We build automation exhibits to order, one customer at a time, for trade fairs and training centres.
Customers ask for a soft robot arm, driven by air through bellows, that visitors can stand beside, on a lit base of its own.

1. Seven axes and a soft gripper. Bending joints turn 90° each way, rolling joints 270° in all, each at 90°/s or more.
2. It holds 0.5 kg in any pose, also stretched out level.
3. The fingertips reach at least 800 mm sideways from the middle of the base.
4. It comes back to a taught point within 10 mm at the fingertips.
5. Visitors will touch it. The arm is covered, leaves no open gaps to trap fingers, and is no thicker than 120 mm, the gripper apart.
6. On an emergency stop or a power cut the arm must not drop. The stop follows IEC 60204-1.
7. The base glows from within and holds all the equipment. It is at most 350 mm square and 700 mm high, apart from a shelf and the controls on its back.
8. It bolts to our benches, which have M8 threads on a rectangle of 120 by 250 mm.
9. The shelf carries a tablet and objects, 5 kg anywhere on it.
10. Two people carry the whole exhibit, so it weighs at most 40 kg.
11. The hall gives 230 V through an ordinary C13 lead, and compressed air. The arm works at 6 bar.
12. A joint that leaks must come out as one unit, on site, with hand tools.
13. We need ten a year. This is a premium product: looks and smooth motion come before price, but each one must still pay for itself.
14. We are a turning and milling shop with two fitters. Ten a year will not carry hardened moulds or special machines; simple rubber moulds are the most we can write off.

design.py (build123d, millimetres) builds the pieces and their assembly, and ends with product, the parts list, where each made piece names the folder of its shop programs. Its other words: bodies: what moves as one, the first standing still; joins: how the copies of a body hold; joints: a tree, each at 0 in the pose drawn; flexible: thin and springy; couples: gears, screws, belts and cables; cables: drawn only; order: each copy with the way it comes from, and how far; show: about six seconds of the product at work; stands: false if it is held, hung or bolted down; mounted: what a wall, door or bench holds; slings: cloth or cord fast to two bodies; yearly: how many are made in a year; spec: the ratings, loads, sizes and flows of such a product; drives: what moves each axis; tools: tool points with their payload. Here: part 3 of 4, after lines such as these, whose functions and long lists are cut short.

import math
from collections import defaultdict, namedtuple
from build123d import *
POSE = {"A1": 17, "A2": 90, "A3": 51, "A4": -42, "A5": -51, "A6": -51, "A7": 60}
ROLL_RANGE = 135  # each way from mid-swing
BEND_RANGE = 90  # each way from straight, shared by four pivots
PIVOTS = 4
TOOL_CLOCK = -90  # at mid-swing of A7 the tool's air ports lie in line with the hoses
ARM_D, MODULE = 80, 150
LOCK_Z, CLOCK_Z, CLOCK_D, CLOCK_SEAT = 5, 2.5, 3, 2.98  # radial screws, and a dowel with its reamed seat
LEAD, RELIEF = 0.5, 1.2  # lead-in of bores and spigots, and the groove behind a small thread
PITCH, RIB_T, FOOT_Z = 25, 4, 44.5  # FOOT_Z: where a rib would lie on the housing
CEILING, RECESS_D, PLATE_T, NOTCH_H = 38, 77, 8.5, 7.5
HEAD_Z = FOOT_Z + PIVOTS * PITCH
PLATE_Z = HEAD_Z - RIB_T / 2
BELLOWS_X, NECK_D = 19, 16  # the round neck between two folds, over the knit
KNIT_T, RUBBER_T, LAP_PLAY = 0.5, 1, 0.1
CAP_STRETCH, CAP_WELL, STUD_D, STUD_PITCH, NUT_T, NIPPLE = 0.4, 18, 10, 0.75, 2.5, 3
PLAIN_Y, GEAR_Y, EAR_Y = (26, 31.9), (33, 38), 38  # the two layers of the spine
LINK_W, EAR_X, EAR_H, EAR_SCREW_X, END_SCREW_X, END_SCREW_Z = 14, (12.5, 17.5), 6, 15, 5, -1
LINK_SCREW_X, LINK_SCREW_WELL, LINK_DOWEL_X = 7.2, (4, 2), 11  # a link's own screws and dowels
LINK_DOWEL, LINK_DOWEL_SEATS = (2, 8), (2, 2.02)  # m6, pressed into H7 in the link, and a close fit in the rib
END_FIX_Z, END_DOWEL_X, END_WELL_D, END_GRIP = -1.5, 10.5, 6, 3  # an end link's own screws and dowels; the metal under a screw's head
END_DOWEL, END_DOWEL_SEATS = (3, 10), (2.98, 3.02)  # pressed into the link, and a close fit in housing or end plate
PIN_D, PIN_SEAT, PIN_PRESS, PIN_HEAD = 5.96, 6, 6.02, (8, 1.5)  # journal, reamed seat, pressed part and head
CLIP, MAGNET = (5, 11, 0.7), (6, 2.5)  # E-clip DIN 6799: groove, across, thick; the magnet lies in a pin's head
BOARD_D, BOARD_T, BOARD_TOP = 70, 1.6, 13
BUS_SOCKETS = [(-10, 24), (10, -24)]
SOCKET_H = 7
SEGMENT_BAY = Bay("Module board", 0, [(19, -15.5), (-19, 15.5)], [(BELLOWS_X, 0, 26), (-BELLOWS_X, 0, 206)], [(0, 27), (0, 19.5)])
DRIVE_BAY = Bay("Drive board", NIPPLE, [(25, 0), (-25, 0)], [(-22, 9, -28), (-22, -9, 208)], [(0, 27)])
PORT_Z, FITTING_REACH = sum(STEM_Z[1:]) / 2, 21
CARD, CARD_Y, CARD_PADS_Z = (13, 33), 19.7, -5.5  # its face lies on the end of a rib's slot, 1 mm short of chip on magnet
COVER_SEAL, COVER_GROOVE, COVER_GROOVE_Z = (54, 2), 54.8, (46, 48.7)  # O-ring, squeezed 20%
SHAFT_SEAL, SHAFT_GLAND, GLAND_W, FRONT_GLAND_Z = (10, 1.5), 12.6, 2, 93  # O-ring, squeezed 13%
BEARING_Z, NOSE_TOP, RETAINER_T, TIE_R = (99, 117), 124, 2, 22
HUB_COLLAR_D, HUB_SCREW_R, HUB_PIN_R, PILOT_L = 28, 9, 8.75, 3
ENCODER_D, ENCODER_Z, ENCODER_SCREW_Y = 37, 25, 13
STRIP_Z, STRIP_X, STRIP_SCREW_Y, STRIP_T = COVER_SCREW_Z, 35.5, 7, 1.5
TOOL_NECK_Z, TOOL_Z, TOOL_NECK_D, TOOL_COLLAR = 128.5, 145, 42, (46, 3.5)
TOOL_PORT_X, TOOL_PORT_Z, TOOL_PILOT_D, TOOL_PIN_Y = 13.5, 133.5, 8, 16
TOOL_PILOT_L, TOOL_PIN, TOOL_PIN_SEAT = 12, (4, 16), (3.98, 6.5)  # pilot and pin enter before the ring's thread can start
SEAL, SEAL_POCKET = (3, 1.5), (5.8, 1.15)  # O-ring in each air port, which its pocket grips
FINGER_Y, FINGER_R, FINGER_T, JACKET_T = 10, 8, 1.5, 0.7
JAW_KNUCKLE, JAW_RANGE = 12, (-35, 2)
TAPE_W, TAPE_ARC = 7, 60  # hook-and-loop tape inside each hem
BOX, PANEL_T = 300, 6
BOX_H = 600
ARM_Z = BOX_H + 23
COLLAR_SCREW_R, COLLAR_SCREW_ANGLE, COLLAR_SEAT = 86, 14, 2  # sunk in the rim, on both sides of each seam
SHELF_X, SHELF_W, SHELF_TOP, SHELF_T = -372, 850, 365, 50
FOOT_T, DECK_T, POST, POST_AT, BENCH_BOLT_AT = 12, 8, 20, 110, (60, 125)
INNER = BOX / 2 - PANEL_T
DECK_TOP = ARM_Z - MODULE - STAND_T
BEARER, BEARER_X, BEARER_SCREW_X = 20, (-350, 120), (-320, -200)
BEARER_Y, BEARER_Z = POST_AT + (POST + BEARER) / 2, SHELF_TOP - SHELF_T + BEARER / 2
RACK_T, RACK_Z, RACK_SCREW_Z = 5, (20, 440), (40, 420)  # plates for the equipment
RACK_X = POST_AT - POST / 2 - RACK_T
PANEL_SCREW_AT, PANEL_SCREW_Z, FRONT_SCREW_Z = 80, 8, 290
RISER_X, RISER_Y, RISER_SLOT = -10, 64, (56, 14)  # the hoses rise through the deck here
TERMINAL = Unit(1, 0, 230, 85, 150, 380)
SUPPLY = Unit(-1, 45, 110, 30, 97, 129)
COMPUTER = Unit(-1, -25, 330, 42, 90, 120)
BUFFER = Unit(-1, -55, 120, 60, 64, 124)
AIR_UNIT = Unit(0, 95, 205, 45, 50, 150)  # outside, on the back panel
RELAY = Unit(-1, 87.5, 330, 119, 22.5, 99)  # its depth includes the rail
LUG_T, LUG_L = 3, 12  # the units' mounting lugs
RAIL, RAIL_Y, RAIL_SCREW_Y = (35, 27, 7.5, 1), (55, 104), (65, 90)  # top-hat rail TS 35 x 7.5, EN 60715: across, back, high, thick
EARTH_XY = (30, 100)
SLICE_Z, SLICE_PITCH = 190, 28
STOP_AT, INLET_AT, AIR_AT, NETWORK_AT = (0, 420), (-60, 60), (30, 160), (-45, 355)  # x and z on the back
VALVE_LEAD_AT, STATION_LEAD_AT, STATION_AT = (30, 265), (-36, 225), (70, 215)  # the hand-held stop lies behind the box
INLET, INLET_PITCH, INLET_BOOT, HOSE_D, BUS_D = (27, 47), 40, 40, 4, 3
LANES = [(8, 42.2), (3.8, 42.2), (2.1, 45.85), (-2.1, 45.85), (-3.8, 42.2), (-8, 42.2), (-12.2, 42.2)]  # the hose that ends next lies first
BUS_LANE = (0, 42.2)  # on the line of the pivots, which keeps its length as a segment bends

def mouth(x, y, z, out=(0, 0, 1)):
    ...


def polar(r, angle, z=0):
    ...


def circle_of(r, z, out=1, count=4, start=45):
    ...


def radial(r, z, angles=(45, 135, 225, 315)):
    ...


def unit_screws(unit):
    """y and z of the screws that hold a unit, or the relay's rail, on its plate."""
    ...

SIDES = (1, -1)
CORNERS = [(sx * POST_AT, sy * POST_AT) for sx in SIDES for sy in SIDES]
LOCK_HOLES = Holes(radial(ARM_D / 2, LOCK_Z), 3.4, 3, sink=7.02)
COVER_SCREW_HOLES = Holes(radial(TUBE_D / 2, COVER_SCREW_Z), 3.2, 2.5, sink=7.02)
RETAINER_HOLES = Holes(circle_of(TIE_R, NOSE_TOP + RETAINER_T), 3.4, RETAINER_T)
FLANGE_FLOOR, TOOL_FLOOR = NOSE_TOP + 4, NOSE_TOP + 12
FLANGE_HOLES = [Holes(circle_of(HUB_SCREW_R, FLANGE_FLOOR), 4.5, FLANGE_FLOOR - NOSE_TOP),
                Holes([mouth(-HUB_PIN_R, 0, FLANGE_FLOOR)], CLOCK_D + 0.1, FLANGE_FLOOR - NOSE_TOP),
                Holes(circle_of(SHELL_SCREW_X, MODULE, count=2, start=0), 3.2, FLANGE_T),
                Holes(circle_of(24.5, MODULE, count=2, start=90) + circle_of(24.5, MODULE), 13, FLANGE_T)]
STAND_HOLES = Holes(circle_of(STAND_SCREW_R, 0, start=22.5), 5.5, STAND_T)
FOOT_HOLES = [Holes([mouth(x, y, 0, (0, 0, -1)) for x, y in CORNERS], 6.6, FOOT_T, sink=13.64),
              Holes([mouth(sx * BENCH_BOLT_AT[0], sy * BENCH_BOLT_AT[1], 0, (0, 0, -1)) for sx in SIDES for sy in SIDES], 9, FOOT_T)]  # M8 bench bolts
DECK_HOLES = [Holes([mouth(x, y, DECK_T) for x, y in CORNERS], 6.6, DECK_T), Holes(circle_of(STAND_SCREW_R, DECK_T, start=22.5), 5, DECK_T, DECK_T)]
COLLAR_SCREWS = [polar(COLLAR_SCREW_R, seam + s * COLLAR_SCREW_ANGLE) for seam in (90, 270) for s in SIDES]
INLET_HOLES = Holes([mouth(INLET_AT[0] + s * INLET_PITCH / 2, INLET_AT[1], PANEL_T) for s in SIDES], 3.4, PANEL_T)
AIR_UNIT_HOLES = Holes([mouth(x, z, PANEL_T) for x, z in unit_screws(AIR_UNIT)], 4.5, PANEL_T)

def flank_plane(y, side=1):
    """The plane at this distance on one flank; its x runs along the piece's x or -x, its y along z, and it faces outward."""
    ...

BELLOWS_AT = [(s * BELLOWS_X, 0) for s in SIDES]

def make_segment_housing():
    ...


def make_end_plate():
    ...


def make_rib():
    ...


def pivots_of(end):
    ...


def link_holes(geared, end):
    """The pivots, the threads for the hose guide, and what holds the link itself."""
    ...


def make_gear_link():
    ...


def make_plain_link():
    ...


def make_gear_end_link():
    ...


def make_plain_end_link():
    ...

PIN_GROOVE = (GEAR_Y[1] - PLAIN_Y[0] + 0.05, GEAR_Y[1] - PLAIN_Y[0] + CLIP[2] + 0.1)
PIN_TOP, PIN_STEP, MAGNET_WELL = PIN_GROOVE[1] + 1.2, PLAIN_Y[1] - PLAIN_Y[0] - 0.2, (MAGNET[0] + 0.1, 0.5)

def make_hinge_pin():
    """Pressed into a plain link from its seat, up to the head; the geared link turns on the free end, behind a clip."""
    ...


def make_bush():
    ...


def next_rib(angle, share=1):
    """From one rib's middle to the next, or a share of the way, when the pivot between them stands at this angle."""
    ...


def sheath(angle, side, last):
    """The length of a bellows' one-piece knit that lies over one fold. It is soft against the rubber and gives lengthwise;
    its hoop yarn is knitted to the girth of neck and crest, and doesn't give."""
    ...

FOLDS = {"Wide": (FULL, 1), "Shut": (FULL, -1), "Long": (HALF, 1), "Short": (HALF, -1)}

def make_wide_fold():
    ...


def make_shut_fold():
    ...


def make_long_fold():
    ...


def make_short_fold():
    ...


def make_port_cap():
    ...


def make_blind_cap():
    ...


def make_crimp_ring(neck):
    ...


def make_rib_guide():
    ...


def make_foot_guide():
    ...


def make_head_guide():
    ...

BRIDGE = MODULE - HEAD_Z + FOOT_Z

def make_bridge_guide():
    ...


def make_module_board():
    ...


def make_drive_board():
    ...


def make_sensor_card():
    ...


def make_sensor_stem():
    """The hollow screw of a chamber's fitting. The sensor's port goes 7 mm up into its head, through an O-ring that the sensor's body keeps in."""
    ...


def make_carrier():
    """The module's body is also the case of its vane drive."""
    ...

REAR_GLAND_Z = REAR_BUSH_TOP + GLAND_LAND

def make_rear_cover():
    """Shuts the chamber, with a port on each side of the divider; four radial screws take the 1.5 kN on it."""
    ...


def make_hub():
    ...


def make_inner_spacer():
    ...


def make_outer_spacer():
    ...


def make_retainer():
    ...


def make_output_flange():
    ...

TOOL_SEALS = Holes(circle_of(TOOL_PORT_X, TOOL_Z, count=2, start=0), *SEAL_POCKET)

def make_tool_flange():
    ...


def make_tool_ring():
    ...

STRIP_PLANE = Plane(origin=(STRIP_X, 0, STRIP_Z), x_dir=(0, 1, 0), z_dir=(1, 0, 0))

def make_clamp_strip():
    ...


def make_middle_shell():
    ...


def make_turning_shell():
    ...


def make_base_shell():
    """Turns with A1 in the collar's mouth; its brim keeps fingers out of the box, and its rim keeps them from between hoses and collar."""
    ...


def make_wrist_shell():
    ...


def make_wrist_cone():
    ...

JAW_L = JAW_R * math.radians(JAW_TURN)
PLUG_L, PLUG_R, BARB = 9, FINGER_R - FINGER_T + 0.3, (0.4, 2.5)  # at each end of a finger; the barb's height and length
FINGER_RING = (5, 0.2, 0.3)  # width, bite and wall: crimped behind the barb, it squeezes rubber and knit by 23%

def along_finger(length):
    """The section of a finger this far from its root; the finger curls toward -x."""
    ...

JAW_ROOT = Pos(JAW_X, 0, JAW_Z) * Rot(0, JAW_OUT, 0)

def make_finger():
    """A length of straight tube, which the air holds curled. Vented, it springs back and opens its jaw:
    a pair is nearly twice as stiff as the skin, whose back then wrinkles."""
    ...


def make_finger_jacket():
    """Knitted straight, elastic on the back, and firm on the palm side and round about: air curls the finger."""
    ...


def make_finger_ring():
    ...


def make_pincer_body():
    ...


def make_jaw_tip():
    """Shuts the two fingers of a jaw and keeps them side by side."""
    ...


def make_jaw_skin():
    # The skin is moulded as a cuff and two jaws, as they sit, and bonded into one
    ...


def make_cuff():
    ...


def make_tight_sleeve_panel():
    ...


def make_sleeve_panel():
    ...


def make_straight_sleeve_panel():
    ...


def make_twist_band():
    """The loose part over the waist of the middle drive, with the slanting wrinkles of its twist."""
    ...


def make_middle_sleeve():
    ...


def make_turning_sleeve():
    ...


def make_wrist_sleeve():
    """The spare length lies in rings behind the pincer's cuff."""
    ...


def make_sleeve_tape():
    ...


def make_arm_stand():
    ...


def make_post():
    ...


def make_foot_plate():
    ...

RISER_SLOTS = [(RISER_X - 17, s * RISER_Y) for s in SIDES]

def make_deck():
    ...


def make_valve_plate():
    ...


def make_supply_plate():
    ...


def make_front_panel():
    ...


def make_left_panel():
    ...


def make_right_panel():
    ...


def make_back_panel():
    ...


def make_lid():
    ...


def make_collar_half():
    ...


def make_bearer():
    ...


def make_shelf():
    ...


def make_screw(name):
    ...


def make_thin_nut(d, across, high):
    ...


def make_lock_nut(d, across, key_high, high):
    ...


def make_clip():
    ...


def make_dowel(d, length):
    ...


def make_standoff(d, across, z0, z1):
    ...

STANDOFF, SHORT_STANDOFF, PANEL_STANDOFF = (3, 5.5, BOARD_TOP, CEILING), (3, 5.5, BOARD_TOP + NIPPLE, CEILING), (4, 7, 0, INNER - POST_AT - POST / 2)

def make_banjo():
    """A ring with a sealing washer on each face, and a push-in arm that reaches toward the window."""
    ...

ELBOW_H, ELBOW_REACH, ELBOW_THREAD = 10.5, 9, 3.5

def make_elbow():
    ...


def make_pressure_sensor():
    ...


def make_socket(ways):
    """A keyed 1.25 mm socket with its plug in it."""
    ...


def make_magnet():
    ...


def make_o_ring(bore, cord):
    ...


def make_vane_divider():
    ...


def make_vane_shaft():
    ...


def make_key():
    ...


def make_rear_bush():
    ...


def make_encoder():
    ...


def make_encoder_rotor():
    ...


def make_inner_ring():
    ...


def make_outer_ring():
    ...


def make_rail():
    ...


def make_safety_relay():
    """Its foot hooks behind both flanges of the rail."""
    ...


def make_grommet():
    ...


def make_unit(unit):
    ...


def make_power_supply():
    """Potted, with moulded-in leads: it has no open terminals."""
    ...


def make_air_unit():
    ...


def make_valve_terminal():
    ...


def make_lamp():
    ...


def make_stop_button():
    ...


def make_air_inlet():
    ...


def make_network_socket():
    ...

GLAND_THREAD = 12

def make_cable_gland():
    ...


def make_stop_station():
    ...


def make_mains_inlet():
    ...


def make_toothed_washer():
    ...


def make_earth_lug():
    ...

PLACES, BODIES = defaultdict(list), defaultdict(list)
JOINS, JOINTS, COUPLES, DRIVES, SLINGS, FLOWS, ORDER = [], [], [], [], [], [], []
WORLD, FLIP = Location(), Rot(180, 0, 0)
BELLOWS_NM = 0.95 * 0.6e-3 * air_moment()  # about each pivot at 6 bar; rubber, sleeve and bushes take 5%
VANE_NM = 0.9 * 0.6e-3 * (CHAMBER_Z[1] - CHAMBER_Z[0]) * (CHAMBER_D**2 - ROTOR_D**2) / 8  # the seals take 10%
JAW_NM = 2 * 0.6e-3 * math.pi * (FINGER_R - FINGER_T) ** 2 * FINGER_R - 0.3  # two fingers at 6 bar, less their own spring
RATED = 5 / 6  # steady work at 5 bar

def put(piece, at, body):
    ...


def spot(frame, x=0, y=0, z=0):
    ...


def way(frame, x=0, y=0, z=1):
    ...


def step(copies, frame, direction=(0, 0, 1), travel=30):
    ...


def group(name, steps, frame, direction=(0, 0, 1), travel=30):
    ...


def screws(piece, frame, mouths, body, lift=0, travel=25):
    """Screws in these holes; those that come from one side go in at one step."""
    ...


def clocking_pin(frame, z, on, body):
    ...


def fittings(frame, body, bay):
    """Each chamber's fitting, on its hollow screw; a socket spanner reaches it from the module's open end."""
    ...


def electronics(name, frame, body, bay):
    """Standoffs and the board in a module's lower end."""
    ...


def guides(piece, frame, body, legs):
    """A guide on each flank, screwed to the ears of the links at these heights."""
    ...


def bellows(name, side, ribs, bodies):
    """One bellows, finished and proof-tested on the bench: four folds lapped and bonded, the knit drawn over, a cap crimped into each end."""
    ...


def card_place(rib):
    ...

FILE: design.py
def spine(name, faced, bodies):
    """Plain links with their pins first, then the geared ones over them. The pins on one flank carry a magnet each, one to a pivot."""
    steps, gears, pins = [], [], []
    for geared in (False, True):
        for k, at in enumerate(faced):
            end = k in (0, PIVOTS)
            seat = at * (flank_plane(GEAR_Y[0]) if geared else flank_plane(PLAIN_Y[0], -1)).location
            copy, holes = put(("Gear" if geared else "Plain") + (" end link" if end else " link"), seat, bodies[k]), link_holes(geared, end)[-1]
            eyes = [seat * Pos(x, y, 0) for x, y in pivots_of(end)]
            pressed = [put("Bush" if geared else "Hinge pin", eye, bodies[k]) for eye in eyes]
            dowel, x, y, length = ("End link dowel", END_DOWEL_X, END_FIX_Z, END_DOWEL[1]) if end else ("Link dowel", LINK_DOWEL_X, 0, LINK_DOWEL[1])
            dowels = [put(dowel, seat * Pos(s * x, y, -length / 2), bodies[k]) for s in SIDES]
            JOINS.extend([part, copy, "press"] for part in pressed + dowels)
            inner = [{"put": [copy]}, step(pressed + dowels, seat, (0, 0, -1), 16)]
            if geared:
                gears.append(copy)
            else:
                pins += [(pin, eye, bodies[k]) for pin, eye in zip(pressed, eyes)]
            if not geared and k % 2 == 0:
                magnets = [put("Magnet", eye * Pos(0, 0, MAGNET_WELL[1] - PIN_HEAD[1] - MAGNET[1]), bodies[k]) for eye in eyes]
                JOINS.extend([magnet, pin, "glue"] for magnet, pin in zip(magnets, pressed))
                inner.append(step(magnets, seat, (0, 0, -1), 5))
            steps += group(f"{name} {'gear' if geared else 'plain'} link {k}", inner, seat, travel=25)
            # An end link's screws are of class 12.9, tightened to 1.8 N m
            steps += screws("End link screw M3x8" if end else "Screw M2x8", seat, holes.at, bodies[k], -holes.depth)
    for pin, eye, body in pins:
        clip = put("E-clip", eye * Pos(0, 0, PIN_GROOVE[1] - CLIP[2]), body)
        JOINS.append([clip, pin, "snap"])
        steps.append(step(clip, eye, (-1, 0, 0), 9))
    return steps, gears


def segment(name, frame, foot, first, last):
    """A bending segment on the body foot. first, last: whether a drive lies before or after it. Gives its frames at the ribs and its bodies."""
    angle = POSE[name] / PIVOTS
    ribs = [frame * Pos(0, 0, FOOT_Z)]
    for k in range(PIVOTS):
        ribs.append(ribs[-1] * next_rib(angle))
    bodies = [foot] + [f"{name} rib {k}" for k in range(1, PIVOTS)] + [f"{name} head"]
    head = ribs[-1] * Pos(0, 0, -HEAD_Z)
    faced = [at * Rot(0, 0, 180 * k) * Rot(0, 180 * (k == PIVOTS), 0) for k, at in enumerate(ribs)]
    (outer, knits, muscle), inner = (bellows(name, side, ribs, bodies) for side in SIDES)
    steps = [{"put": [put("Segment housing", frame, foot)]}, *outer, *inner[0],
             step([put("Cap nut", frame * Pos(x, y, CEILING - NUT_T), foot) for x, y in BELLOWS_AT], frame, (0, 0, -1), 40)]
    for k in range(1, PIVOTS):
        rib = put("Rib", faced[k], bodies[k])
        if k % 2:  # its card reads the pivot below it and the one above
            card = card_place(faced[k])
            steps.append({"group": f"{name} rib {k} with card", "steps": [{"put": [rib]}, step(put("Sensor card", card, bodies[k]), card, (0, 0, -1), 50),
                                                                         *screws("Screw M2x6", card, [mouth(0, 0, 0, (0, 0, -1))], bodies[k])]})
            rib = "@" + steps[-1]["group"]
        steps.append({"put": [rib], "along": knits[k]})
    plate = put("End plate", head, bodies[-1])
    links, gears = spine(name, faced, bodies)
    steps += [step(plate, head, travel=20), *screws("Screw M3x8", head, [mouth(x, y, PLATE_Z + PLATE_T) for x, y in BELLOWS_AT], bodies[-1]), *links]
    names = [name] + [f"{name} pivot {k + 1}" for k in range(1, PIVOTS)]
    for k in range(PIVOTS):
        JOINTS.append({"name": names[k], "type": "hinge", "on": bodies[k], "moves": bodies[k + 1], "at": spot(ribs[k], z=PITCH / 2),
                       "axis": way(ribs[k], 0, -1, 0),
                       "range": [-BEND_RANGE / PIVOTS - angle, BEND_RANGE / PIVOTS - angle], **({} if k else {"flexes": muscle[0]})})
        if k:
            COUPLES.append({"follows": names[k], "drive": names[k - 1], "ratio": 1, "between": [gears[k + 1], gears[k - 1]]})
    # The gear sectors turn the first pivot a quarter as far as the head, and so gather the torque of all four pivots there.
    DRIVES.append({"joint": name, "by": muscle, "rated": round(PIVOTS * BELLOWS_NM * RATED), "peak": round(PIVOTS * BELLOWS_NM), "speed": 90 / PIVOTS})
    for k in range(1, PIVOTS):
        steps += guides("Rib guide", ribs[k], bodies[k], [0])
    if first:
        steps += guides("Foot guide", ribs[0], foot, [END_SCREW_Z])
    if last:
        steps += guides("Head guide", ribs[-1], bodies[-1], [-END_SCREW_Z])
    steps += [clocking_pin(head, MODULE, plate, bodies[-1]), *fittings(frame, foot, SEGMENT_BAY), *electronics(name, frame, foot, SEGMENT_BAY)]
    stack(name, steps, frame, foot)
    if not first:  # it goes on once the hoses are pushed in behind it
        ORDER.extend(guides("Bridge guide", ribs[0] * Pos(0, 0, -BRIDGE), foot, [-END_SCREW_Z, BRIDGE + END_SCREW_Z]))
    return Module(frame, foot, head * Pos(0, 0, MODULE), bodies[-1], ribs, bodies)


def stack(name, steps, frame, body):
    """A finished module goes on the spigot of the one before."""
    ORDER.extend(group(name + " module", steps, frame, travel=20) + screws("Sunk screw M3x6", frame, LOCK_HOLES.at, body, -0.15))


def fixed_shell(piece, frame, body):
    at = frame * STRIP_PLANE.location
    return [step(put(piece, frame, body), frame, travel=130), step(put("Clamp strip", at, body), at, travel=15),
            *screws("Screw M3x12", at, [mouth(s * STRIP_SCREW_Y, 0, STRIP_T) for s in SIDES], body)]


def rotary(name, frame, foot, speed):
    """A rotary module on the body foot; A7 ends in the tool coupling."""
    out, turn = name + " output", frame * Rot(0, 0, POSE[name])
    carrier, hub = put("Carrier", frame, foot), put("Hub", turn, out)
    rings = [[put("Bearing inner ring", turn * Pos(0, 0, z), out), put("Bearing outer ring", frame * Pos(0, 0, z), foot)] for z in BEARING_Z]
    JOINS.extend(join for inner, outer in rings for join in ([inner, hub, "press"], [outer, carrier, "press"]))
    spacers = [put("Inner spacer", turn, out), put("Outer spacer", frame, foot)]
    drive = [put("Vane divider", frame, foot), put("Vane drive shaft", turn, out)]
    cover, bush = put("Rear cover", frame, foot), put("Rear bush", frame, foot)
    front_seal, rear_seal = (put("Shaft seal", frame * Pos(0, 0, z + GLAND_W / 2), foot) for z in (FRONT_GLAND_Z, REAR_GLAND_Z))
    JOINS.append([bush, cover, "press"])
    encoder = [put("Encoder", frame, foot), put("Encoder rotor", turn, out)]
    JOINS.append([encoder[1], drive[1], "press"])  # the rotor is clamped on the shaft by a screw of its own
    dowel = put("Hub pin", turn * Pos(-HUB_PIN_R, 0, NOSE_TOP - 5), out)
    JOINS.append([dowel, hub, "press"])
    steps = [{"put": [carrier]}, {"put": [front_seal], "in_place": "opened"}, step(drive, frame, (0, 0, -1), 125),
             *group(name + " cover", [{"put": [cover]}, {"put": [put("Cover seal", frame * Pos(0, 0, sum(COVER_GROOVE_Z) / 2), foot)], "in_place": "opened"},
                                      {"put": [rear_seal], "in_place": "opened"}, step(bush, frame, (0, 0, -1), 10)], frame, (0, 0, -1), 55),
             *screws("Sunk screw M3x8", frame, COVER_SCREW_HOLES.at, foot, -0.15),
             {"put": [put("Key", turn, out)], "path": [[4 * v for v in way(turn, 1, 0, 0)], [25 * v for v in way(turn)]]},
             *group(name + " bearings", [{"put": [hub]}, step(dowel, frame, travel=8), step(rings[0], frame), step(spacers, frame), step(rings[1], frame)],
                    frame, travel=35),
             step(put("Retainer", frame, foot), frame, travel=10), *screws("Screw M3x8", frame, RETAINER_HOLES.at, foot),
             *fittings(frame, foot, DRIVE_BAY), step(encoder, frame, (0, 0, -1), 45),
             *screws("Screw M3x18", frame, [mouth(0, s * ENCODER_SCREW_Y, ENCODER_Z, (0, 0, -1)) for s in SIDES], foot, travel=50),
             *electronics(name, frame, foot, DRIVE_BAY)]
    JOINTS.append({"name": name, "type": "hinge", "on": foot, "moves": out, "at": spot(frame, z=NOSE_TOP), "axis": way(frame),
                   "range": [-ROLL_RANGE - POSE[name], ROLL_RANGE - POSE[name]]})
    DRIVES.append({"joint": name, "by": drive, "rated": round(VANE_NM * RATED, 1), "peak": round(VANE_NM, 1), "speed": speed})
    stack(name, steps, frame, foot)
    if name == "A7":
        turn *= Rot(0, 0, TOOL_CLOCK)
        ORDER.extend(fixed_shell("Wrist shell", frame, foot))
        flange, pin, cone = put("Tool flange", turn, out), put("Tool pin", turn * Pos(0, TOOL_PIN_Y, TOOL_Z - TOOL_PIN_SEAT[1]), out), put("Wrist cone", turn, out)
        JOINS.append([pin, flange, "press"])
        seals = [put("O-ring", turn * place.location * Pos(0, 0, -TOOL_SEALS.depth / 2), out) for place in TOOL_SEALS.at]
        ports = [turn * Rot(0, 0, a) * Plane((TOOL_NECK_D / 2 - 1, 0, TOOL_PORT_Z), (0, -1, 0), (1, 0, 0)).location for a in (0, 180)]
        ORDER.extend(group("tool coupling", [{"put": [flange]}, step([pin, *seals], turn, travel=10),
                                             step(put("Tool ring", turn, out), turn, (0, 0, -1), 40), step(cone, turn, (0, 0, -1), 20),
                                             *screws("Screw M3x8", turn, radial(23.5, TOOL_PORT_Z, (90, 270)), out),
                                             *[step(put("Elbow fitting", at, out), at, travel=15) for at in ports]], turn, travel=75))
        ORDER.extend(screws("Screw M4x20", turn, circle_of(HUB_SCREW_R, TOOL_FLOOR), out, travel=40))
    else:
        flange = put("Output flange", turn, out)
        if name == "A4":
            ORDER.extend(fixed_shell("Middle shell", frame, foot))
        inner = [{"put": [flange]}, clocking_pin(turn, MODULE, flange, out),
                 step(put("Turning shell" if name == "A4" else "Base shell", turn, out), turn, (0, 0, -1), 35),
                 *screws("Tapping screw 2.9x13", turn, FLANGE_HOLES[2].at, out)]
        ORDER.extend(group(name + " flange", inner, turn, travel=50) + screws("Screw M4x12", turn, FLANGE_HOLES[0].at, out, travel=50))
    return Module(frame, foot, turn * Pos(0, 0, MODULE), out, [], [])


def unit_frame(unit):
    if unit == AIR_UNIT:
        return BACK * Pos(unit.y, unit.z, PANEL_T)
    return Plane((unit.side * RACK_X, unit.y, unit.z), (0, -unit.side, 0), (-unit.side, 0, 0)).location


UNITS = {"Valve terminal": TERMINAL, "Power supply": SUPPLY, "Computer": COMPUTER, "Buffer": BUFFER, "Safety relay": RELAY}
BACK = flank_plane(INNER).location
EARTH_LUGS = [Pos(*EARTH_XY, FOOT_T + 0.5 + 0.8 * k) * Rot(0, 0, 180 * k) for k in range(2)]


def frame_of_box():
    posts = [put("Post", Pos(x, y, FOOT_T), "box") for x, y in CORNERS]
    deck = Pos(0, 0, DECK_TOP - DECK_T)
    steps = [{"put": [put("Foot plate", WORLD, "box")]}, step(posts, WORLD), *screws("Sunk screw M6x25", WORLD, FOOT_HOLES[0].at, "box", -0.1)]
    ORDER.extend([{"group": "frame", "steps": steps}, {"put": ["@frame"]}])
    ORDER.extend([step(put("Toothed washer", Pos(*EARTH_XY, FOOT_T), "box"), WORLD), *[step(put("Earth lug", at, "box"), WORLD) for at in EARTH_LUGS],
                  *screws("Screw M4x8", EARTH_LUGS[-1], [mouth(0, 0, 0.8)], "box")])
    for side, piece in ((1, "Valve plate"), (-1, "Supply plate")):
        inner = [{"put": [put(piece, Plane.YZ.offset(side * (RACK_X + RACK_T / 2) - RACK_T / 2).location, "box")]}]
        for name, unit in UNITS.items():
            if unit.side == side:
                at, seats = unit_frame(unit), [mouth(side * RACK_X, y, z, (-side, 0, 0)) for y, z in unit_screws(unit)]
                if unit == RELAY:
                    rail, relay = put("Rail", at, "box"), put(name, at, "box")
                    JOINS.append([relay, rail, "snap"])
                    inner += [step(rail, at), *screws("Screw M4x6", WORLD, seats, "box", RAIL[3]), step(relay, at, travel=10)]
                else:
                    inner += [step(put(name, at, "box"), at), *screws("Screw M4x8", WORLD, seats, "box", LUG_T)]
        ORDER.extend(group(piece.lower(), inner, WORLD, travel=460) + screws("Screw M5x16", WORLD,
                                                                             [mouth(side * RACK_X, s * POST_AT, z, (-side, 0, 0))
                                                                              for s in SIDES for z in RACK_SCREW_Z], "box"))
    for post, (x, y) in zip(posts, CORNERS):
        at = Pos(x, y, 0) * Rot(0, 0, 180 * (x < 0)) * Pos(POST / 2, 0, 0)
        lamp = put("Lamp", at, "box")
        JOINS.append([lamp, post, "glue"])
        ORDER.append(step(lamp, at, (1, 0, 0)))
    plate, grommets = put("Deck", deck, "box"), [put("Grommet", deck * Pos(x, y, 0), "box") for x, y in RISER_SLOTS]
    JOINS.extend([grommet, plate, "snap"] for grommet in grommets)
    ORDER.extend([step(plate, WORLD), *screws("Screw M6x20", deck, DECK_HOLES[0].at, "box"), step(grommets, WORLD, travel=12)])
    for s in SIDES:
        ORDER.extend([step(put("Bearer", Pos(0, s * BEARER_Y, BEARER_Z), "box"), WORLD, (0, s, 0)),
                      *screws("Screw M6x35", WORLD, [mouth(sx * POST_AT, s * (BEARER_Y + BEARER / 2), BEARER_Z, (0, s, 0)) for sx in SIDES], "box", travel=45)])
    ORDER.append(step([put("Panel standoff", mouth(s * POST_AT, -INNER, FRONT_SCREW_Z, (0, 1, 0)).location, "box") for s in SIDES], WORLD, (0, -1, 0)))
    at = Pos(0, 0, ARM_Z - MODULE)
    stand = put("Arm stand", at, "box")
    ORDER.extend([step(stand, WORLD), *screws("Screw M5x16", at, STAND_HOLES.at, "box"), clocking_pin(at, 0, stand, "box")])
    return at


BACK_FITTINGS = [("Stop button", "Button nut", STOP_AT), ("Network socket", "Button nut", NETWORK_AT), ("Air inlet", "Inlet nut", AIR_AT),
                 ("Cable gland", "Gland nut", VALVE_LEAD_AT), ("Cable gland", "Gland nut", STATION_LEAD_AT)]


def back_panel(panel):
    """All that the user works is outside: stop, switch, network socket, and the air unit with its knob, hand valve and bowl."""
    steps = [{"put": [panel]}]
    for part, nut, place in BACK_FITTINGS:
        steps += [step(put(part, BACK * Pos(*place, PANEL_T), "box"), BACK, travel=50), step(put(nut, BACK * Pos(*place, 0) * FLIP, "box"), BACK, (0, 0, -1), 50)]
    for part, at, holes, screw, nut in (("Mains inlet", BACK * Pos(*INLET_AT, PANEL_T), INLET_HOLES, "Screw M3x14", "Lock nut"),
                                        ("Air unit", unit_frame(AIR_UNIT), AIR_UNIT_HOLES, "Screw M4x16", "Lock nut M4")):
        steps += [step(put(part, at, "box"), BACK, travel=50), *screws(screw, BACK, holes.at, "box", LUG_T),
                  step([put(nut, BACK * place.location * Pos(0, 0, -PANEL_T) * FLIP, "box") for place in holes.at], BACK, (0, 0, -1))]
    return group("back", steps, BACK, travel=60)


def cladding():
    """Front and back are only screwed on: with them off, a straight driver reaches the bench bolts, the bearers and A1."""
    walls, low = {}, [(s * PANEL_SCREW_AT, PANEL_SCREW_Z) for s in SIDES]
    for piece, turn, high in (("Left panel", 90, []), ("Right panel", 270, []), ("Front panel", 180, [(s * POST_AT, FRONT_SCREW_Z) for s in SIDES]),
                              ("Back panel", 0, [(s * PANEL_SCREW_AT, DECK_TOP - DECK_T / 2) for s in SIDES])):
        at = Rot(0, 0, turn) * BACK
        walls[piece] = put(piece, at, "box")
        ORDER.extend(back_panel(walls[piece]) if piece == "Back panel" else [step(walls[piece], at, travel=220)])
        ORDER.extend(screws("Panel screw M4x12", at, [mouth(x, z, PANEL_T) for x, z in low + high], "box"))
    ORDER.append(step(put("Stop station", Pos(*STATION_AT, 0), "box"), WORLD))
    lid = put("Lid", Pos(0, 0, BOX_H - PANEL_T), "box")
    JOINS.extend([walls[side], lid, "glue"] for side in ("Left panel", "Right panel"))
    top = [{"put": [lid]}, step([put("Collar half", Pos(0, 0, BOX_H) * Rot(0, 0, turn), "box") for turn in (90, 270)], WORLD),
           *screws("Collar screw M3x12", WORLD, [mouth(at.X, at.Y, BOX_H + COLLAR_SEAT) for at in COLLAR_SCREWS], "box"),
           step([put("Lock nut", Pos(at.X, at.Y, BOX_H - PANEL_T) * FLIP, "box") for at in COLLAR_SCREWS], WORLD, (0, 0, -1))]
    ORDER.extend([*group("top", top, WORLD, travel=60), step(put("Shelf", Pos(0, 0, SHELF_TOP - SHELF_T), "box"), WORLD, (-1, 0, 0), 400),
                  *screws("Tapping screw 3.9x38", WORLD, [mouth(x, s * BEARER_Y, SHELF_TOP - SHELF_T, (0, 0, -1))
                                                          for x in BEARER_SCREW_X for s in SIDES], "box", travel=45)])


def sleeve():
    panels = []
    for name in ("A2", "A3", "A4", "A5", "A6", "A7"):
        m = ARM[name]
        if name == "A4":
            panels += [put("Middle sleeve", m.frame, m.foot), put("Twist band", m.frame, m.foot), put("Turning sleeve", m.top * Pos(0, 0, -MODULE), m.head)]
            SLINGS.append([panels[-2], m.foot, m.head])
        elif name == "A7":
            panels.append(put("Wrist sleeve", m.frame, m.foot))
        else:
            if name != "A5":
                panels.append(put("Straight sleeve panel", m.ribs[0], m.foot))
            for k in range(PIVOTS):
                panels.append(put("Tight sleeve panel" if name == "A2" else "Sleeve panel", m.ribs[k] * Rot(0, 0, 180 * (POSE[name] < 0)), m.bodies[k]))
                SLINGS.append([panels[-1], m.bodies[k], m.bodies[k + 1]])
    JOINS.extend([a, b, "sew"] for a, b in zip(panels, panels[1:]))
    for m, z, plate, hem in ((ARM["A2"], TAPE_W + 4, "Segment housing-1", panels[0]), (ARM["A7"], -TAPE_W - LEAD, "End plate-4", panels[-1])):
        for turn in (0, 180):  # the hems peel off these, and the sleeve rolls back for service
            at = m.frame * Pos(0, 0, z) * Rot(0, 0, turn)
            tape = put("Sleeve tape", at, m.foot)
            JOINS.extend([[tape, plate, "glue"], [hem, tape, "sew"]])
            ORDER.append(step(tape, at, (1, 0, 0), 5))
    ORDER.extend({"put": [panel], "in_place": "threaded"} for panel in panels)

def pincer(frame, palm):
    body, cuff = put("Pincer body", frame, palm), put("Cuff", frame, palm)
    JOINS.append([cuff, "Wrist cone-1", "press"])  # the cuff is stretched over the cone, and rolled back to reach the tool ring
    ORDER.extend([step(body, frame, travel=20), step(cuff, frame, travel=110)])
    for jaw, turn in (("upper jaw", 180), ("lower jaw", 0)):
        side = frame * Rot(0, 0, turn)
        root = side * JAW_ROOT
        fingers = [put("Finger", root * Pos(0, s * FINGER_Y, 0), jaw) for s in SIDES]
        jackets = [put("Finger jacket", root * Pos(0, s * FINGER_Y, 0), jaw) for s in SIDES]
        tip, skin = put("Jaw tip", root, jaw), put("Jaw skin", side, jaw)
        rings = [[put("Finger ring", root * Pos(0, s * FINGER_Y, 0) * along_finger(length), owner)
                  for length, owner in ((FINGER_RING[0] / 2 + 0.4, palm), (JAW_L - FINGER_RING[0] / 2 - 1, jaw))] for s in SIDES]
        JOINS.extend([finger, plug, "crimp"] for finger in fingers for plug in (body, tip))
        JOINS.extend([ring, jacket, "crimp"] for jacket, pair in zip(jackets, rings) for ring in pair)
        JOINS.append([skin, cuff, "glue"])
        SLINGS.extend([copy, palm, jaw] for copy in (*fingers, *jackets, skin))
        JOINTS.append({"name": jaw, "type": "hinge", "on": palm, "moves": jaw, "at": spot(root * along_finger(JAW_KNUCKLE)),
                       "axis": way(root, 0, -1, 0), "range": list(JAW_RANGE), "flexes": fingers[0]})
        DRIVES.append({"joint": jaw, "by": [body, fingers[0]], "rated": round(JAW_NM * RATED, 2), "peak": round(JAW_NM, 2), "speed": 90})
        FLOWS.append({"of": "air", "bar": 6, "bore": 2, "in": spot(side, TOOL_PORT_X, 0, TOOL_PORT_Z + 4),
                      "out": spot(root * along_finger(JAW_L / 2), y=FINGER_Y)})
        ORDER.extend([step(fingers, root, travel=PLUG_L + 1), *[{"put": [jacket], "along": finger} for jacket, finger in zip(jackets, fingers)],
                      *[{"put": [ring], "along": jacket} for jacket, pair in zip(jackets, rings) for ring in pair],
                      step(tip, root * along_finger(JAW_L), travel=PLUG_L + 1), {"put": [skin], "in_place": "threaded"}])


Module = namedtuple("Module", "frame foot top head ribs bodies")
ARM = {"A1": rotary("A1", frame_of_box(), "box", 90)}
cladding()
ARM["A2"] = segment("A2", ARM["A1"].top, ARM["A1"].head, True, False)
ARM["A3"] = segment("A3", ARM["A2"].top, ARM["A2"].head, False, True)
ARM["A4"] = rotary("A4", ARM["A3"].top, ARM["A3"].head, 120)
ARM["A5"] = segment("A5", ARM["A4"].top, ARM["A4"].head, True, False)
ARM["A6"] = segment("A6", ARM["A5"].top, ARM["A5"].head, False, True)
ARM["A7"] = rotary("A7", ARM["A6"].top, ARM["A6"].head, 180)
HAND = ARM["A7"].top * Pos(0, 0, -MODULE)
sleeve()
pincer(HAND, ARM["A7"].head)

# ================================================================ hoses and cables
CABLES, NAMES = [], list(ARM)


def node(body, frame, at, heading):
    return [body, spot(frame, *at), way(frame, *heading)]


def lay(d, finish, nodes):
    CABLES.append({"d": d, "finish": finish, "through": nodes})


def flank(m, side):
    """A module's foot and top, turned so that this flank is on +y."""
    turn = Rot(0, 0, 90 - 90 * side)
    return m.frame * turn, m.top * Pos(0, 0, -MODULE) * turn


def round_about(body, frame, r, angle, z, slope=0):
    """A point of a helix; slope: how far it goes round for each millimetre of rise."""
    return node(body, frame, polar(r, angle, z), polar(slope, angle + 90, 1))


def bow(name, side, rows, bend, slant, aside=0):
    """Slack for a drive's swing: a line leaves the flank by a bend, runs aslant, turns and comes back to the flank of the output.
    rows: (z, radius) of the room in which it lies; aside: its distance from the middle of its bundle."""
    m, least = ARM[name], min(r for z, r in rows)
    way_round, sin, cos = math.copysign(1, POSE[name]), math.sin(math.radians(slant)), math.cos(math.radians(slant))
    both, more = (rows[-1][0] - rows[0][0] - 4 * bend * sin) / cos, least * math.radians(abs(POSE[name])) / sin
    turn = lambda r: Vector(r * (1 - cos), r * sin)
    back, out = lambda v: Vector(-v.X, v.Y), Vector(sin, cos)
    legs = [(Vector(aside, rows[0][0]), Vector(0, 1)), (turn(bend - aside), out), (out * (both + more) / 2, out), (turn(bend + aside), Vector(0, 1)),
            (back(turn(bend + aside)), back(out)), (back(out) * (both - more) / 2, back(out)), (back(turn(bend - aside)), Vector(0, 1))]

    def wrapped(point):
        (z0, r0), (z1, r1) = next(pair for pair in zip(rows, rows[1:]) if point.Y <= pair[1][0] or pair[1] == rows[-1])
        return polar(r0 + (r1 - r0) * (point.Y - z0) / (z1 - z0), 90 + way_round * math.degrees(point.X / least), point.Y)

    at, nodes = Vector(), []
    for k, (leg, heading) in enumerate(legs):
        at += leg
        nodes.append(node(m.head if k > 3 else m.foot, flank(m, side)[0], wrapped(at), wrapped(at + heading) - wrapped(at - heading)))
    return nodes


def past(name, side, lane):
    """A line's way from a module's foot to its top, where it leaves in this lane."""
    m = ARM[name]
    foot, top = flank(m, side)
    if m.ribs:
        return [node(body, at * Rot(0, 0, 90 - 90 * side), (*lane, 0), (0, 0, 1)) for body, at in zip(m.bodies, m.ribs)]
    rank = LANES.index(lane) if lane in LANES else -1
    if name == "A4":
        aside, r = 4.2 * (1 - rank), ARM_D / 2 + 2.4
        bearing = 90 - math.degrees(aside / 36)
        return [round_about(m.foot, foot, r, bearing, 14), *bow(name, side, [(26, r), (28, r), (55, 36), (116, 36), (138, r), (140, r)], 21, 62, aside),
                round_about(m.head, top, r, bearing, MODULE)]
    r = 50 + 4.3 * rank  # wide loose turns inside the box, one outside the other
    return [round_about(m.foot, foot, r, 165, 52, 3), round_about(m.foot, foot, r, 205 - 2 * rank, 76, 0), round_about(m.head, top, r - 2, 150, 100, -4),
            node(m.head, top, (*lane, 138), (0, 0, 1))]


def bay_of(name):
    return SEGMENT_BAY if ARM[name].ribs else DRIVE_BAY


def hose_end(name, side):
    m, bay = ARM[name], bay_of(name)
    x, y, turn = bay.ports[side < 0]
    fitting, foot = m.frame * Pos(x, y, bay.lift) * Rot(0, 0, turn), flank(m, side)[0]
    return [node(m.foot, foot, (*LANES[0], 13), (0, 0, 1)), node(m.foot, fitting, (0, FITTING_REACH + 6, PORT_Z - 0.5), (0, -1, 0.15)),
            node(m.foot, fitting, (0, FITTING_REACH, PORT_Z), (0, -1, 0))]


for index, target in enumerate(NAMES + ["jaw"]):
    for side in SIDES:
        x, y, z = RISER_X - 4.2 * index, side * RISER_Y, SLICE_Z + (7 - index) * SLICE_PITCH
        nodes = [node("box", WORLD, (RACK_X - TERMINAL.depth - 8, y, z), (-1, 0, 0)), node("box", WORLD, (x, y, z + 14 + 4.2 * index), (0, 0, 1)),
                 node("box", WORLD, (x, y, DECK_TOP - DECK_T - 4), (0, 0, 1))]
        if index:
            nodes.append(node("box", WORLD, (x, y, DECK_TOP + 8), (0, 0, 1)))
        for k, name in enumerate(NAMES[:min(index, 6)]):
            nodes += past(name, side, LANES[index - k - 1])
        if target == "A1":
            m = ARM[target]
            foot = flank(m, side)[0]
            nodes += [node("box", WORLD, (x, y, DECK_TOP + 8), (0, 0, 1)), node("box", foot, (-8 * side, 50, 29), (0, -1, 0.4))] + hose_end(target, side)[1:]
        elif target == "jaw":
            m = ARM["A7"]
            foot, top = flank(m, side)
            nodes += [node(m.foot, foot, (0, 42.3, 22), (0, 0, 1)), *bow("A7", side, [(53, 34.1), (99, 34.1), (110, 31)], 12.5, 80),
                      round_about(m.head, top, TOOL_NECK_D / 2 - 1 + ELBOW_H, 180, TOOL_PORT_Z - ELBOW_REACH)]
        else:
            nodes += hose_end(target, side)
        lay(HOSE_D, "#0a8fd8 plastic", nodes)


def plug_top(name):
    return BOARD_TOP + bay_of(name).lift + SOCKET_H


def bus_bend(name, side, out):
    """The top of the arch in which the bus passes a module's window, outward (1) or inward (-1)."""
    m = ARM[name]
    across = Vector(*BUS_LANE) - Vector(*BUS_SOCKETS[0])
    return node(m.foot, flank(m, side)[0], Vector(*BUS_SOCKETS[0], plug_top(name) + across.length / 2) + across / 2, across * out)


def bus_end(name, side):
    m = ARM[name]
    foot = flank(m, side)[0]
    return [node(m.foot, foot, (*BUS_LANE, plug_top(name)), (0, 0, 1)), bus_bend(name, side, -1),
            node(m.foot, foot, (*BUS_SOCKETS[0], plug_top(name)), (0, 0, -1))]


for index, (name, after) in enumerate(zip(NAMES, NAMES[1:])):
    side, m = -(-1) ** index, ARM[name]
    foot = flank(m, side)[0]
    nodes = [node(m.foot, foot, (*BUS_SOCKETS[0], plug_top(name)), (0, 0, 1)), bus_bend(name, side, 1)]
    if name == "A1":
        nodes.append(round_about(m.foot, foot, 50, 110, 35, 5))
    elif m.ribs:
        nodes.append(node(m.foot, foot, (*BUS_LANE, 40), (0, 0, 1)))
    lay(BUS_D, "black rubber", nodes + past(name, side, BUS_LANE)[2 * (name == "A4"):] + bus_end(after, side))
for name, m in ARM.items():  # the leads of encoder and cards, plugged in through the window
    for k, socket in enumerate(bay_of(name).sockets):
        nodes = [node(m.foot, m.frame, (*socket, plug_top(name)), (0, 0, 1))]
        if m.ribs:
            lane, last = (0, 11 - 4 * k), 2 * k + 1
            nodes += [node(m.bodies[j], m.ribs[j], (*lane, 0), (0, 0, 1)) for j in range(last)]
            nodes.append(node(m.bodies[last], m.ribs[last], (0, BOARD_T - CARD_Y, CARD_PADS_Z), (0, -1, 0)))
        else:
            nodes.append(node(m.foot, m.frame, (0, ENCODER_D / 2, ENCODER_Z + 6), (0, -1, 0)))
        lay(2, "black rubber", nodes)


def terminal(unit, across, leaving=True):
    """A lead's end in the row of terminals at the top of a unit."""
    return node("box", unit_frame(unit), (across, unit.height / 2 - 10, unit.depth - 3), (0, 0, 1 if leaving else -1))


def at_back(place, depth, across=0, out=-1):
    return node("box", BACK, (place[0] + across, place[1], PANEL_T - depth), (0, 0, out))


def free(at, heading):
    return node("box", WORLD, at, heading)


def at_relay(across, end, leaving=True):
    """A lead's end in the relay's upper (1) or lower (-1) terminals."""
    return node("box", unit_frame(RELAY), (across, end * RELAY.height / 2, RELAY.depth - 14), (0, end if leaving else -end, 0))


lay(BUS_D, "black rubber", [terminal(COMPUTER, 35), free((-40, 36, 400), (0, 1, 1)), free((-46, RISER_Y, DECK_TOP - DECK_T - 4), (0, 0, 1)),
                            free((-46, RISER_Y, DECK_TOP + 4), (0, 0, 1)),
                            free((-18, 52, ARM_Z - MODULE + 28), (1, -0.3, 0.2))] + bus_end("A1", 1)[1:])
# The leads and the hose on the back panel have slack to take it off and lay it aside; the earth lead has the most
for across, to, finish in ((-7, 34, "brown plastic"), (7, 28, "blue plastic")):
    y = 92 + across / 2
    lay(3, finish, [at_back(INLET_AT, INLET_BOOT, across), free((60 - across, y, 95), (0, 0, 1)), free((38, y, 165), (-1, 0, 0)), free((0, y, 100), (-1, 0, 0)),
                      free((-35, SUPPLY.y + to, 158), (-1, 0, 0.5)), terminal(SUPPLY, to, False)])
lay(2.5, "green plastic", [at_back(INLET_AT, INLET_BOOT), free((60, 99, 78), (0, 0, 1)), free((60, 104, 200), (0, 0, 1)), free((73, 109, 213), (1, 0, 0)),
                           free((86, 108, 200), (0, 0, -1)), free((86, 104, 45), (0, 0, -1)), node("box", EARTH_LUGS[0], (16, 0, 1.4), (-1, 0, 0))])
lay(2.5, "green plastic", [node("box", EARTH_LUGS[1], (16, 0, 1.4), (1, 0, 0)), free((-20, 94, 50), (0, 0, 1)),
                           free((-30, SUPPLY.y + 40, 140), (0, 0, 1)), terminal(SUPPLY, 40, False)])
lay(4, "grey plastic", [terminal(SUPPLY, -40), free((-12, -12, 166), (0, -1, 0)), terminal(BUFFER, 22, False)])
lay(4, "grey plastic", [terminal(BUFFER, -20), free((-14, -66, 205), (0, 0.1, 1)), free((-30, -20, 360), (0, 0, 1)), terminal(COMPUTER, 5, False)])
lay(4, "grey plastic", [terminal(BUFFER, 8), free((-12, -20, 200), (0, 1, 0.4)), free((6, 80, 250), (0, 0.3, 1)), at_relay(0, -1, False)])
lay(4, "grey plastic", [at_relay(-5, 1), free((-3, 66, 406), (0, -1, 0.3)), terminal(TERMINAL, -45, False)])
lay(4, "grey plastic", [terminal(BUFFER, -6), free((-16, -45, 205), (0, 0.3, 1)), free((-10, 10, 390), (0, 0, 1)), terminal(TERMINAL, -10, False)])
lay(5, "green plastic", [terminal(COMPUTER, -15), terminal(TERMINAL, 40, False)])
lay(4, "yellow plastic", [node("box", BACK, (*STOP_AT, PANEL_T - 45), (0, 0, -1)), free((18, 88, 426), (1, 0, 0.3)), free((60, 88, 436), (1, 0, 0)),
                          free((76, 88, 418), (0, 0, -1)),
                          free((58, 90, 402), (-1, 0, 0)), free((28, 92, 399), (-1, 0, -0.2)), at_relay(5, 1, False)])
lay(3, "yellow plastic", [at_relay(0, 1), free((-10, 60, 412), (-0.4, -1, 0)), free((-30, 10, 400), (0, -1, -0.4)), terminal(COMPUTER, 20, False)])
lay(5, "green plastic", [at_back(NETWORK_AT, 14), free((45, 100, 325), (0, 0, -1)), free((45, 104, 275), (0, 0, -1)), free((10, 110, 245), (-1, 0, 0)),
                         free((-20, 60, 255), (0, -1, 0.3)), free((-22, -58, 340), (0, 0, 1)), terminal(COMPUTER, -32, False)])
lay(4.5, "yellow plastic", [at_relay(-7, -1), free((4, 100, 205), (0, 0, -1)), free((20, 108, 183), (1, 0, 0)), free((36, 114, 203), (0, 0.2, 1)),
                            at_back(STATION_LEAD_AT, GLAND_THREAD, out=1), at_back(STATION_LEAD_AT, -22, out=1), free((30, 195, 195), (-0.3, 0, -1)),
                            free((-20, 215, 30), (0, 0.5, -1)), free((-10, 290, 2.5), (0.5, 1, 0)),
                            free((120, 310, 2.5), (1, 0, 0)), free((STATION_AT[0] + 95, 255, 10), (0, -1, 0.2)), free((STATION_AT[0] + 55, STATION_AT[1], 25), (-1, 0, 0))])
lay(4.5, "black rubber", [at_relay(7, -1), free((-10, 98, 225), (-1, 0, 0)), free((-30, 112, 245), (0, 0.2, 1)), at_back(VALVE_LEAD_AT, GLAND_THREAD, out=1),
                          at_back(VALVE_LEAD_AT, -22, out=1), free((-48, 188, 247), (-0.5, 0, -1)),
                          node("box", unit_frame(AIR_UNIT), (-AIR_UNIT.width / 2, 25, 34), (1, 0, 0))])
lay(8, "#0a8fd8 plastic", [node("box", unit_frame(AIR_UNIT), (-AIR_UNIT.width / 2, 0, 22), (-1, 0, 0)), free((-32, 205, 190), (0.2, 0, -1)), at_back(AIR_AT, -12)])
lay(8, "#0a8fd8 plastic", [at_back(AIR_AT, 22), free((-28, 100, 130), (0, 0, -1)), free((-24, 20, 60), (0, -1, 0)), free((-16, -45, 90), (0, 0, 1)),
                           node("box", unit_frame(TERMINAL), (30, -95, TERMINAL.depth), (0, 0, -1))])
for x, y in CORNERS:
    s = math.copysign(1, x)
    for pole, finish in ((1, "red plastic"), (-1, "black plastic")):
        lay(1.6, finish, [terminal(SUPPLY, 4 + 3 * s + 1.5 * y / POST_AT + 6 * pole), free((-30, 45 + 6 * pole, 125), (0, 0, -1)),
                          free((-30, y * 0.4 + pole, 40), (0, 0, -1)),
                          free((s * 60, y * 0.75 + pole, FOOT_T + 4), (s, 0, 0)), free((s * 112, y * 0.8 + pole, FOOT_T + 4), (s, 0, 0)),
                          free((s * 130, y * 0.9 + pole, 32), (0, 0, 1)),
                          free((x + s * (POST / 2 + 2), y + 2 * pole, 60), (0, 0, 1))])

if __name__ == "__main__":
    def copies(piece, shape):
        return [at * shape for at in PLACES[piece]]

    assembly = Compound(children=[
        *copies("Segment housing", make_segment_housing()),  # Segment housing
        *copies("End plate", make_end_plate()),  # End plate
        *copies("Rib", make_rib()),  # Rib
        *copies("Carrier", make_carrier()),  # Carrier
        *copies("Rear cover", make_rear_cover()),  # Rear cover
        *copies("Inner spacer", make_inner_spacer()),  # Inner spacer
        *copies("Outer spacer", make_outer_spacer()),  # Outer spacer
        *copies("Retainer", make_retainer()),  # Retainer
        *copies("Output flange", make_output_flange()),  # Output flange
        *copies("Tool flange", make_tool_flange()),  # Tool flange
        *copies("Blind cap", make_blind_cap()),  # Blind cap
        *copies("Port cap", make_port_cap()),  # Port cap
        *copies("Sensor stem", make_sensor_stem()),  # Sensor stem
        *copies("Arm stand", make_arm_stand()),  # Arm stand
        *copies("Post", make_post()),  # Post
        *copies("Foot plate", make_foot_plate()),  # Foot plate
        *copies("Deck", make_deck()),  # Deck
        *copies("Bearer", make_bearer()),  # Bearer
        *copies("Gear link", make_gear_link()),  # Gear link
        *copies("Plain link", make_plain_link()),  # Plain link
        *copies("Gear end link", make_gear_end_link()),  # Gear end link
        *copies("Plain end link", make_plain_end_link()),  # Plain end link
        *copies("Hub", make_hub()),  # Hub
        *copies("Valve plate", make_valve_plate()),  # Valve plate
        *copies("Supply plate", make_supply_plate()),  # Supply plate
        *copies("Hinge pin", make_hinge_pin()),  # Hinge pin
        *copies("Clamp strip", make_clamp_strip()),  # Clamp strip
        *copies("Wide fold", make_wide_fold()),  # Wide fold
        *copies("Shut fold", make_shut_fold()),  # Shut fold
        *copies("Long fold", make_long_fold()),  # Long fold
        *copies("Short fold", make_short_fold()),  # Short fold
        *copies("Finger", make_finger()),  # Finger
        *copies("Rib guide", make_rib_guide()),  # Rib guide
        *copies("Foot guide", make_foot_guide()),  # Foot guide
        *copies("Head guide", make_head_guide()),  # Head guide
        *copies("Bridge guide", make_bridge_guide()),  # Bridge guide
        *copies("Base shell", make_base_shell()),  # Base shell
        *copies("Middle shell", make_middle_shell()),  # Middle shell
        *copies("Turning shell", make_turning_shell()),  # Turning shell
        *copies("Wrist shell", make_wrist_shell()),  # Wrist shell
        *copies("Wrist cone", make_wrist_cone()),  # Wrist cone
        *copies("Jaw tip", make_jaw_tip()),  # Jaw tip
        *copies("Collar half", make_collar_half()),  # Collar half
        *copies("Pincer body", make_pincer_body()),  # Pincer body
        *copies("Tool ring", make_tool_ring()),  # Tool ring
        *copies("Cuff", make_cuff()),  # Cuff
        *copies("Jaw skin", make_jaw_skin()),  # Jaw skin
        *copies("Tight sleeve panel", make_tight_sleeve_panel()),  # Tight sleeve panel
        *copies("Sleeve panel", make_sleeve_panel()),  # Sleeve panel
        *copies("Straight sleeve panel", make_straight_sleeve_panel()),  # Straight sleeve panel
        *copies("Twist band", make_twist_band()),  # Twist band
        *copies("Middle sleeve", make_middle_sleeve()),  # Middle sleeve
        *copies("Turning sleeve", make_turning_sleeve()),  # Turning sleeve
        *copies("Wrist sleeve", make_wrist_sleeve()),  # Wrist sleeve
        *copies("Front panel", make_front_panel()),  # Front panel
        *copies("Back panel", make_back_panel()),  # Back panel
        *copies("Left panel", make_left_panel()),  # Left panel
        *copies("Right panel", make_right_panel()),  # Right panel
        *copies("Lid", make_lid()),  # Lid
        *copies("Shelf", make_shelf()),  # Shelf
        *copies("Module board", make_module_board()),  # Module board
        *copies("Drive board", make_drive_board()),  # Drive board
        *copies("Sensor card", make_sensor_card()),  # Sensor card
        *copies("Wide fold sheath", sheath(*FOLDS["Wide"], False)),  # Wide fold sheath
        *copies("Wide end fold sheath", sheath(*FOLDS["Wide"], True)),  # Wide end fold sheath
        *copies("Shut fold sheath", sheath(*FOLDS["Shut"], False)),  # Shut fold sheath
        *copies("Shut end fold sheath", sheath(*FOLDS["Shut"], True)),  # Shut end fold sheath
        *copies("Long fold sheath", sheath(*FOLDS["Long"], False)),  # Long fold sheath
        *copies("Long end fold sheath", sheath(*FOLDS["Long"], True)),  # Long end fold sheath
        *copies("Short fold sheath", sheath(*FOLDS["Short"], False)),  # Short fold sheath
        *copies("Short end fold sheath", sheath(*FOLDS["Short"], True)),  # Short end fold sheath
        *copies("Finger jacket", make_finger_jacket()),  # Finger jacket
        *copies("Sleeve tape", make_sleeve_tape()),  # Sleeve tape
        *copies("Screw M2x6", make_screw("ISO4762 M2x6")),  # Screw M2x6
        *copies("Screw M2x8", make_screw("ISO4762 M2x8")),  # Screw M2x8
        *copies("Screw M3x6", make_screw("ISO7380 M3x6")),  # Screw M3x6
        *copies("Screw M3x8", make_screw("ISO7380 M3x8")),  # Screw M3x8
        *copies("Screw M3x12", make_screw("ISO4762 M3x12")),  # Screw M3x12
        *copies("Screw M3x14", make_screw("ISO4762 M3x14")),  # Screw M3x14
        *copies("Screw M3x18", make_screw("ISO4762 M3x18")),  # Screw M3x18
        *copies("Screw M4x6", make_screw("ISO4762 M4x6")),  # Screw M4x6
        *copies("Screw M4x8", make_screw("ISO4762 M4x8")),  # Screw M4x8
        *copies("Screw M4x12", make_screw("ISO4762 M4x12")),  # Screw M4x12
        *copies("Screw M4x16", make_screw("ISO7380 M4x16")),  # Screw M4x16
        *copies("Screw M4x20", make_screw("ISO4762 M4x20")),  # Screw M4x20
        *copies("Screw M5x16", make_screw("ISO4762 M5x16")),  # Screw M5x16
        *copies("Screw M6x20", make_screw("ISO4762 M6x20")),  # Screw M6x20
        *copies("Screw M6x35", make_screw("ISO7380 M6x35")),  # Screw M6x35
        *copies("Panel screw M4x12", make_screw("ISO7380 M4x12")),  # Panel screw M4x12
        *copies("Collar screw M3x12", make_screw("ISO7380 M3x12")),  # Collar screw M3x12
        *copies("Sunk screw M3x6", make_screw("ISO10642 M3x6")),  # Sunk screw M3x6
        *copies("Sunk screw M3x8", make_screw("ISO10642 M3x8")),  # Sunk screw M3x8
        *copies("End link screw M3x8", make_screw("ISO4762 M3x8")),  # End link screw M3x8
        *copies("Sunk screw M6x25", make_screw("ISO10642 M6x25")),  # Sunk screw M6x25
        *copies("Tapping screw 2.9x13", make_screw("TAPPING 2.9x13")),  # Tapping screw 2.9x13
        *copies("Tapping screw 3.9x38", make_screw("TAPPING 3.9x38")),  # Tapping screw 3.9x38
        *copies("Clocking pin", make_dowel(CLOCK_D, 6)),  # Clocking pin
        *copies("Tool pin", make_dowel(*TOOL_PIN)),  # Tool pin
        *copies("Hub pin", make_dowel(CLOCK_D, 8)),  # Hub pin
        *copies("Link dowel", make_dowel(*LINK_DOWEL)),  # Link dowel
        *copies("End link dowel", make_dowel(*END_DOWEL)),  # End link dowel
        *copies("Key", make_key()),  # Key
        *copies("E-clip", make_clip()),  # E-clip
        *copies("Lock nut", make_lock_nut(3, 5.5, 2.4, 4)),  # Lock nut
        *copies("Lock nut M4", make_lock_nut(4, 7, 3.2, 5)),  # Lock nut M4
        *copies("O-ring", make_o_ring(*SEAL)),  # O-ring
        *copies("Shaft seal", make_o_ring(*SHAFT_SEAL)),  # Shaft seal
        *copies("Cover seal", make_o_ring(*COVER_SEAL)),  # Cover seal
        *copies("Bearing inner ring", make_inner_ring()),  # Bearing inner ring
        *copies("Bearing outer ring", make_outer_ring()),  # Bearing outer ring
        *copies("Magnet", make_magnet()),  # Magnet
        *copies("Bush", make_bush()),  # Bush
        *copies("Rear bush", make_rear_bush()),  # Rear bush
        *copies("Finger ring", make_finger_ring()),  # Finger ring
        *copies("Crimp ring", make_crimp_ring(NECK_D)),  # Crimp ring
        *copies("Small crimp ring", make_crimp_ring(NECK_D - 2 * RUBBER_T - LAP_PLAY)),  # Small crimp ring
        *copies("Cap nut", make_thin_nut(STUD_D, 12, NUT_T)),  # Cap nut
        *copies("Standoff", make_standoff(*STANDOFF)),  # Standoff
        *copies("Short standoff", make_standoff(*SHORT_STANDOFF)),  # Short standoff
        *copies("Panel standoff", make_standoff(*PANEL_STANDOFF)),  # Panel standoff
        *copies("Banjo fitting", make_banjo()),  # Banjo fitting
        *copies("Elbow fitting", make_elbow()),  # Elbow fitting
        *copies("Pressure sensor", make_pressure_sensor()),  # Pressure sensor
        *copies("Bus socket", make_socket(4)),  # Bus socket
        *copies("Bus end", make_socket(4)),  # Bus end
        *copies("Encoder socket", make_socket(6)),  # Encoder socket
        *copies("Vane divider", make_vane_divider()),  # Vane divider
        *copies("Vane drive shaft", make_vane_shaft()),  # Vane drive shaft
        *copies("Encoder", make_encoder()),  # Encoder
        *copies("Encoder rotor", make_encoder_rotor()),  # Encoder rotor
        *copies("Valve terminal", make_valve_terminal()),  # Valve terminal
        *copies("Power supply", make_power_supply()),  # Power supply
        *copies("Computer", make_unit(COMPUTER)),  # Computer
        *copies("Buffer", make_unit(BUFFER)),  # Buffer
        *copies("Air unit", make_air_unit()),  # Air unit
        *copies("Safety relay", make_safety_relay()),  # Safety relay
        *copies("Rail", make_rail()),  # Rail
        *copies("Grommet", make_grommet()),  # Grommet
        *copies("Lamp", make_lamp()),  # Lamp
        *copies("Stop button", make_stop_button()),  # Stop button
        *copies("Stop station", make_stop_station()),  # Stop station
        *copies("Network socket", make_network_socket()),  # Network socket
        *copies("Cable gland", make_cable_gland()),  # Cable gland
        *copies("Gland nut", make_thin_nut(12, 17, 5)),  # Gland nut
        *copies("Button nut", make_thin_nut(22, 27, 5)),  # Button nut
        *copies("Air inlet", make_air_inlet()),  # Air inlet
        *copies("Inlet nut", make_thin_nut(16, 19, 5)),  # Inlet nut
        *copies("Mains inlet", make_mains_inlet()),  # Mains inlet
        *copies("Toothed washer", make_toothed_washer()),  # Toothed washer
        *copies("Earth lug", make_earth_lug()),  # Earth lug
    ])


def made(names, material, finish):
    return {name: {"folder": name.lower().replace(" ", "_"), "material": material, "finish": finish,
                   **({"threads": THREADS[name]} if name in THREADS else {})} for name in names}


def bought(name, material, finish, grams, threads=()):
    return {"bought": name, "material": material, "finish": finish, "grams": grams, **({"threads": list(threads)} if threads else {})}


def thread(male, d, pitch, start, end):
    return {"male": male, "d": d, "pitch": pitch, "from": list(start), "to": list(end)}


def axial(male, d, pitch, z0, z1):
    return thread(male, d, pitch, (0, 0, z0), (0, 0, z1))
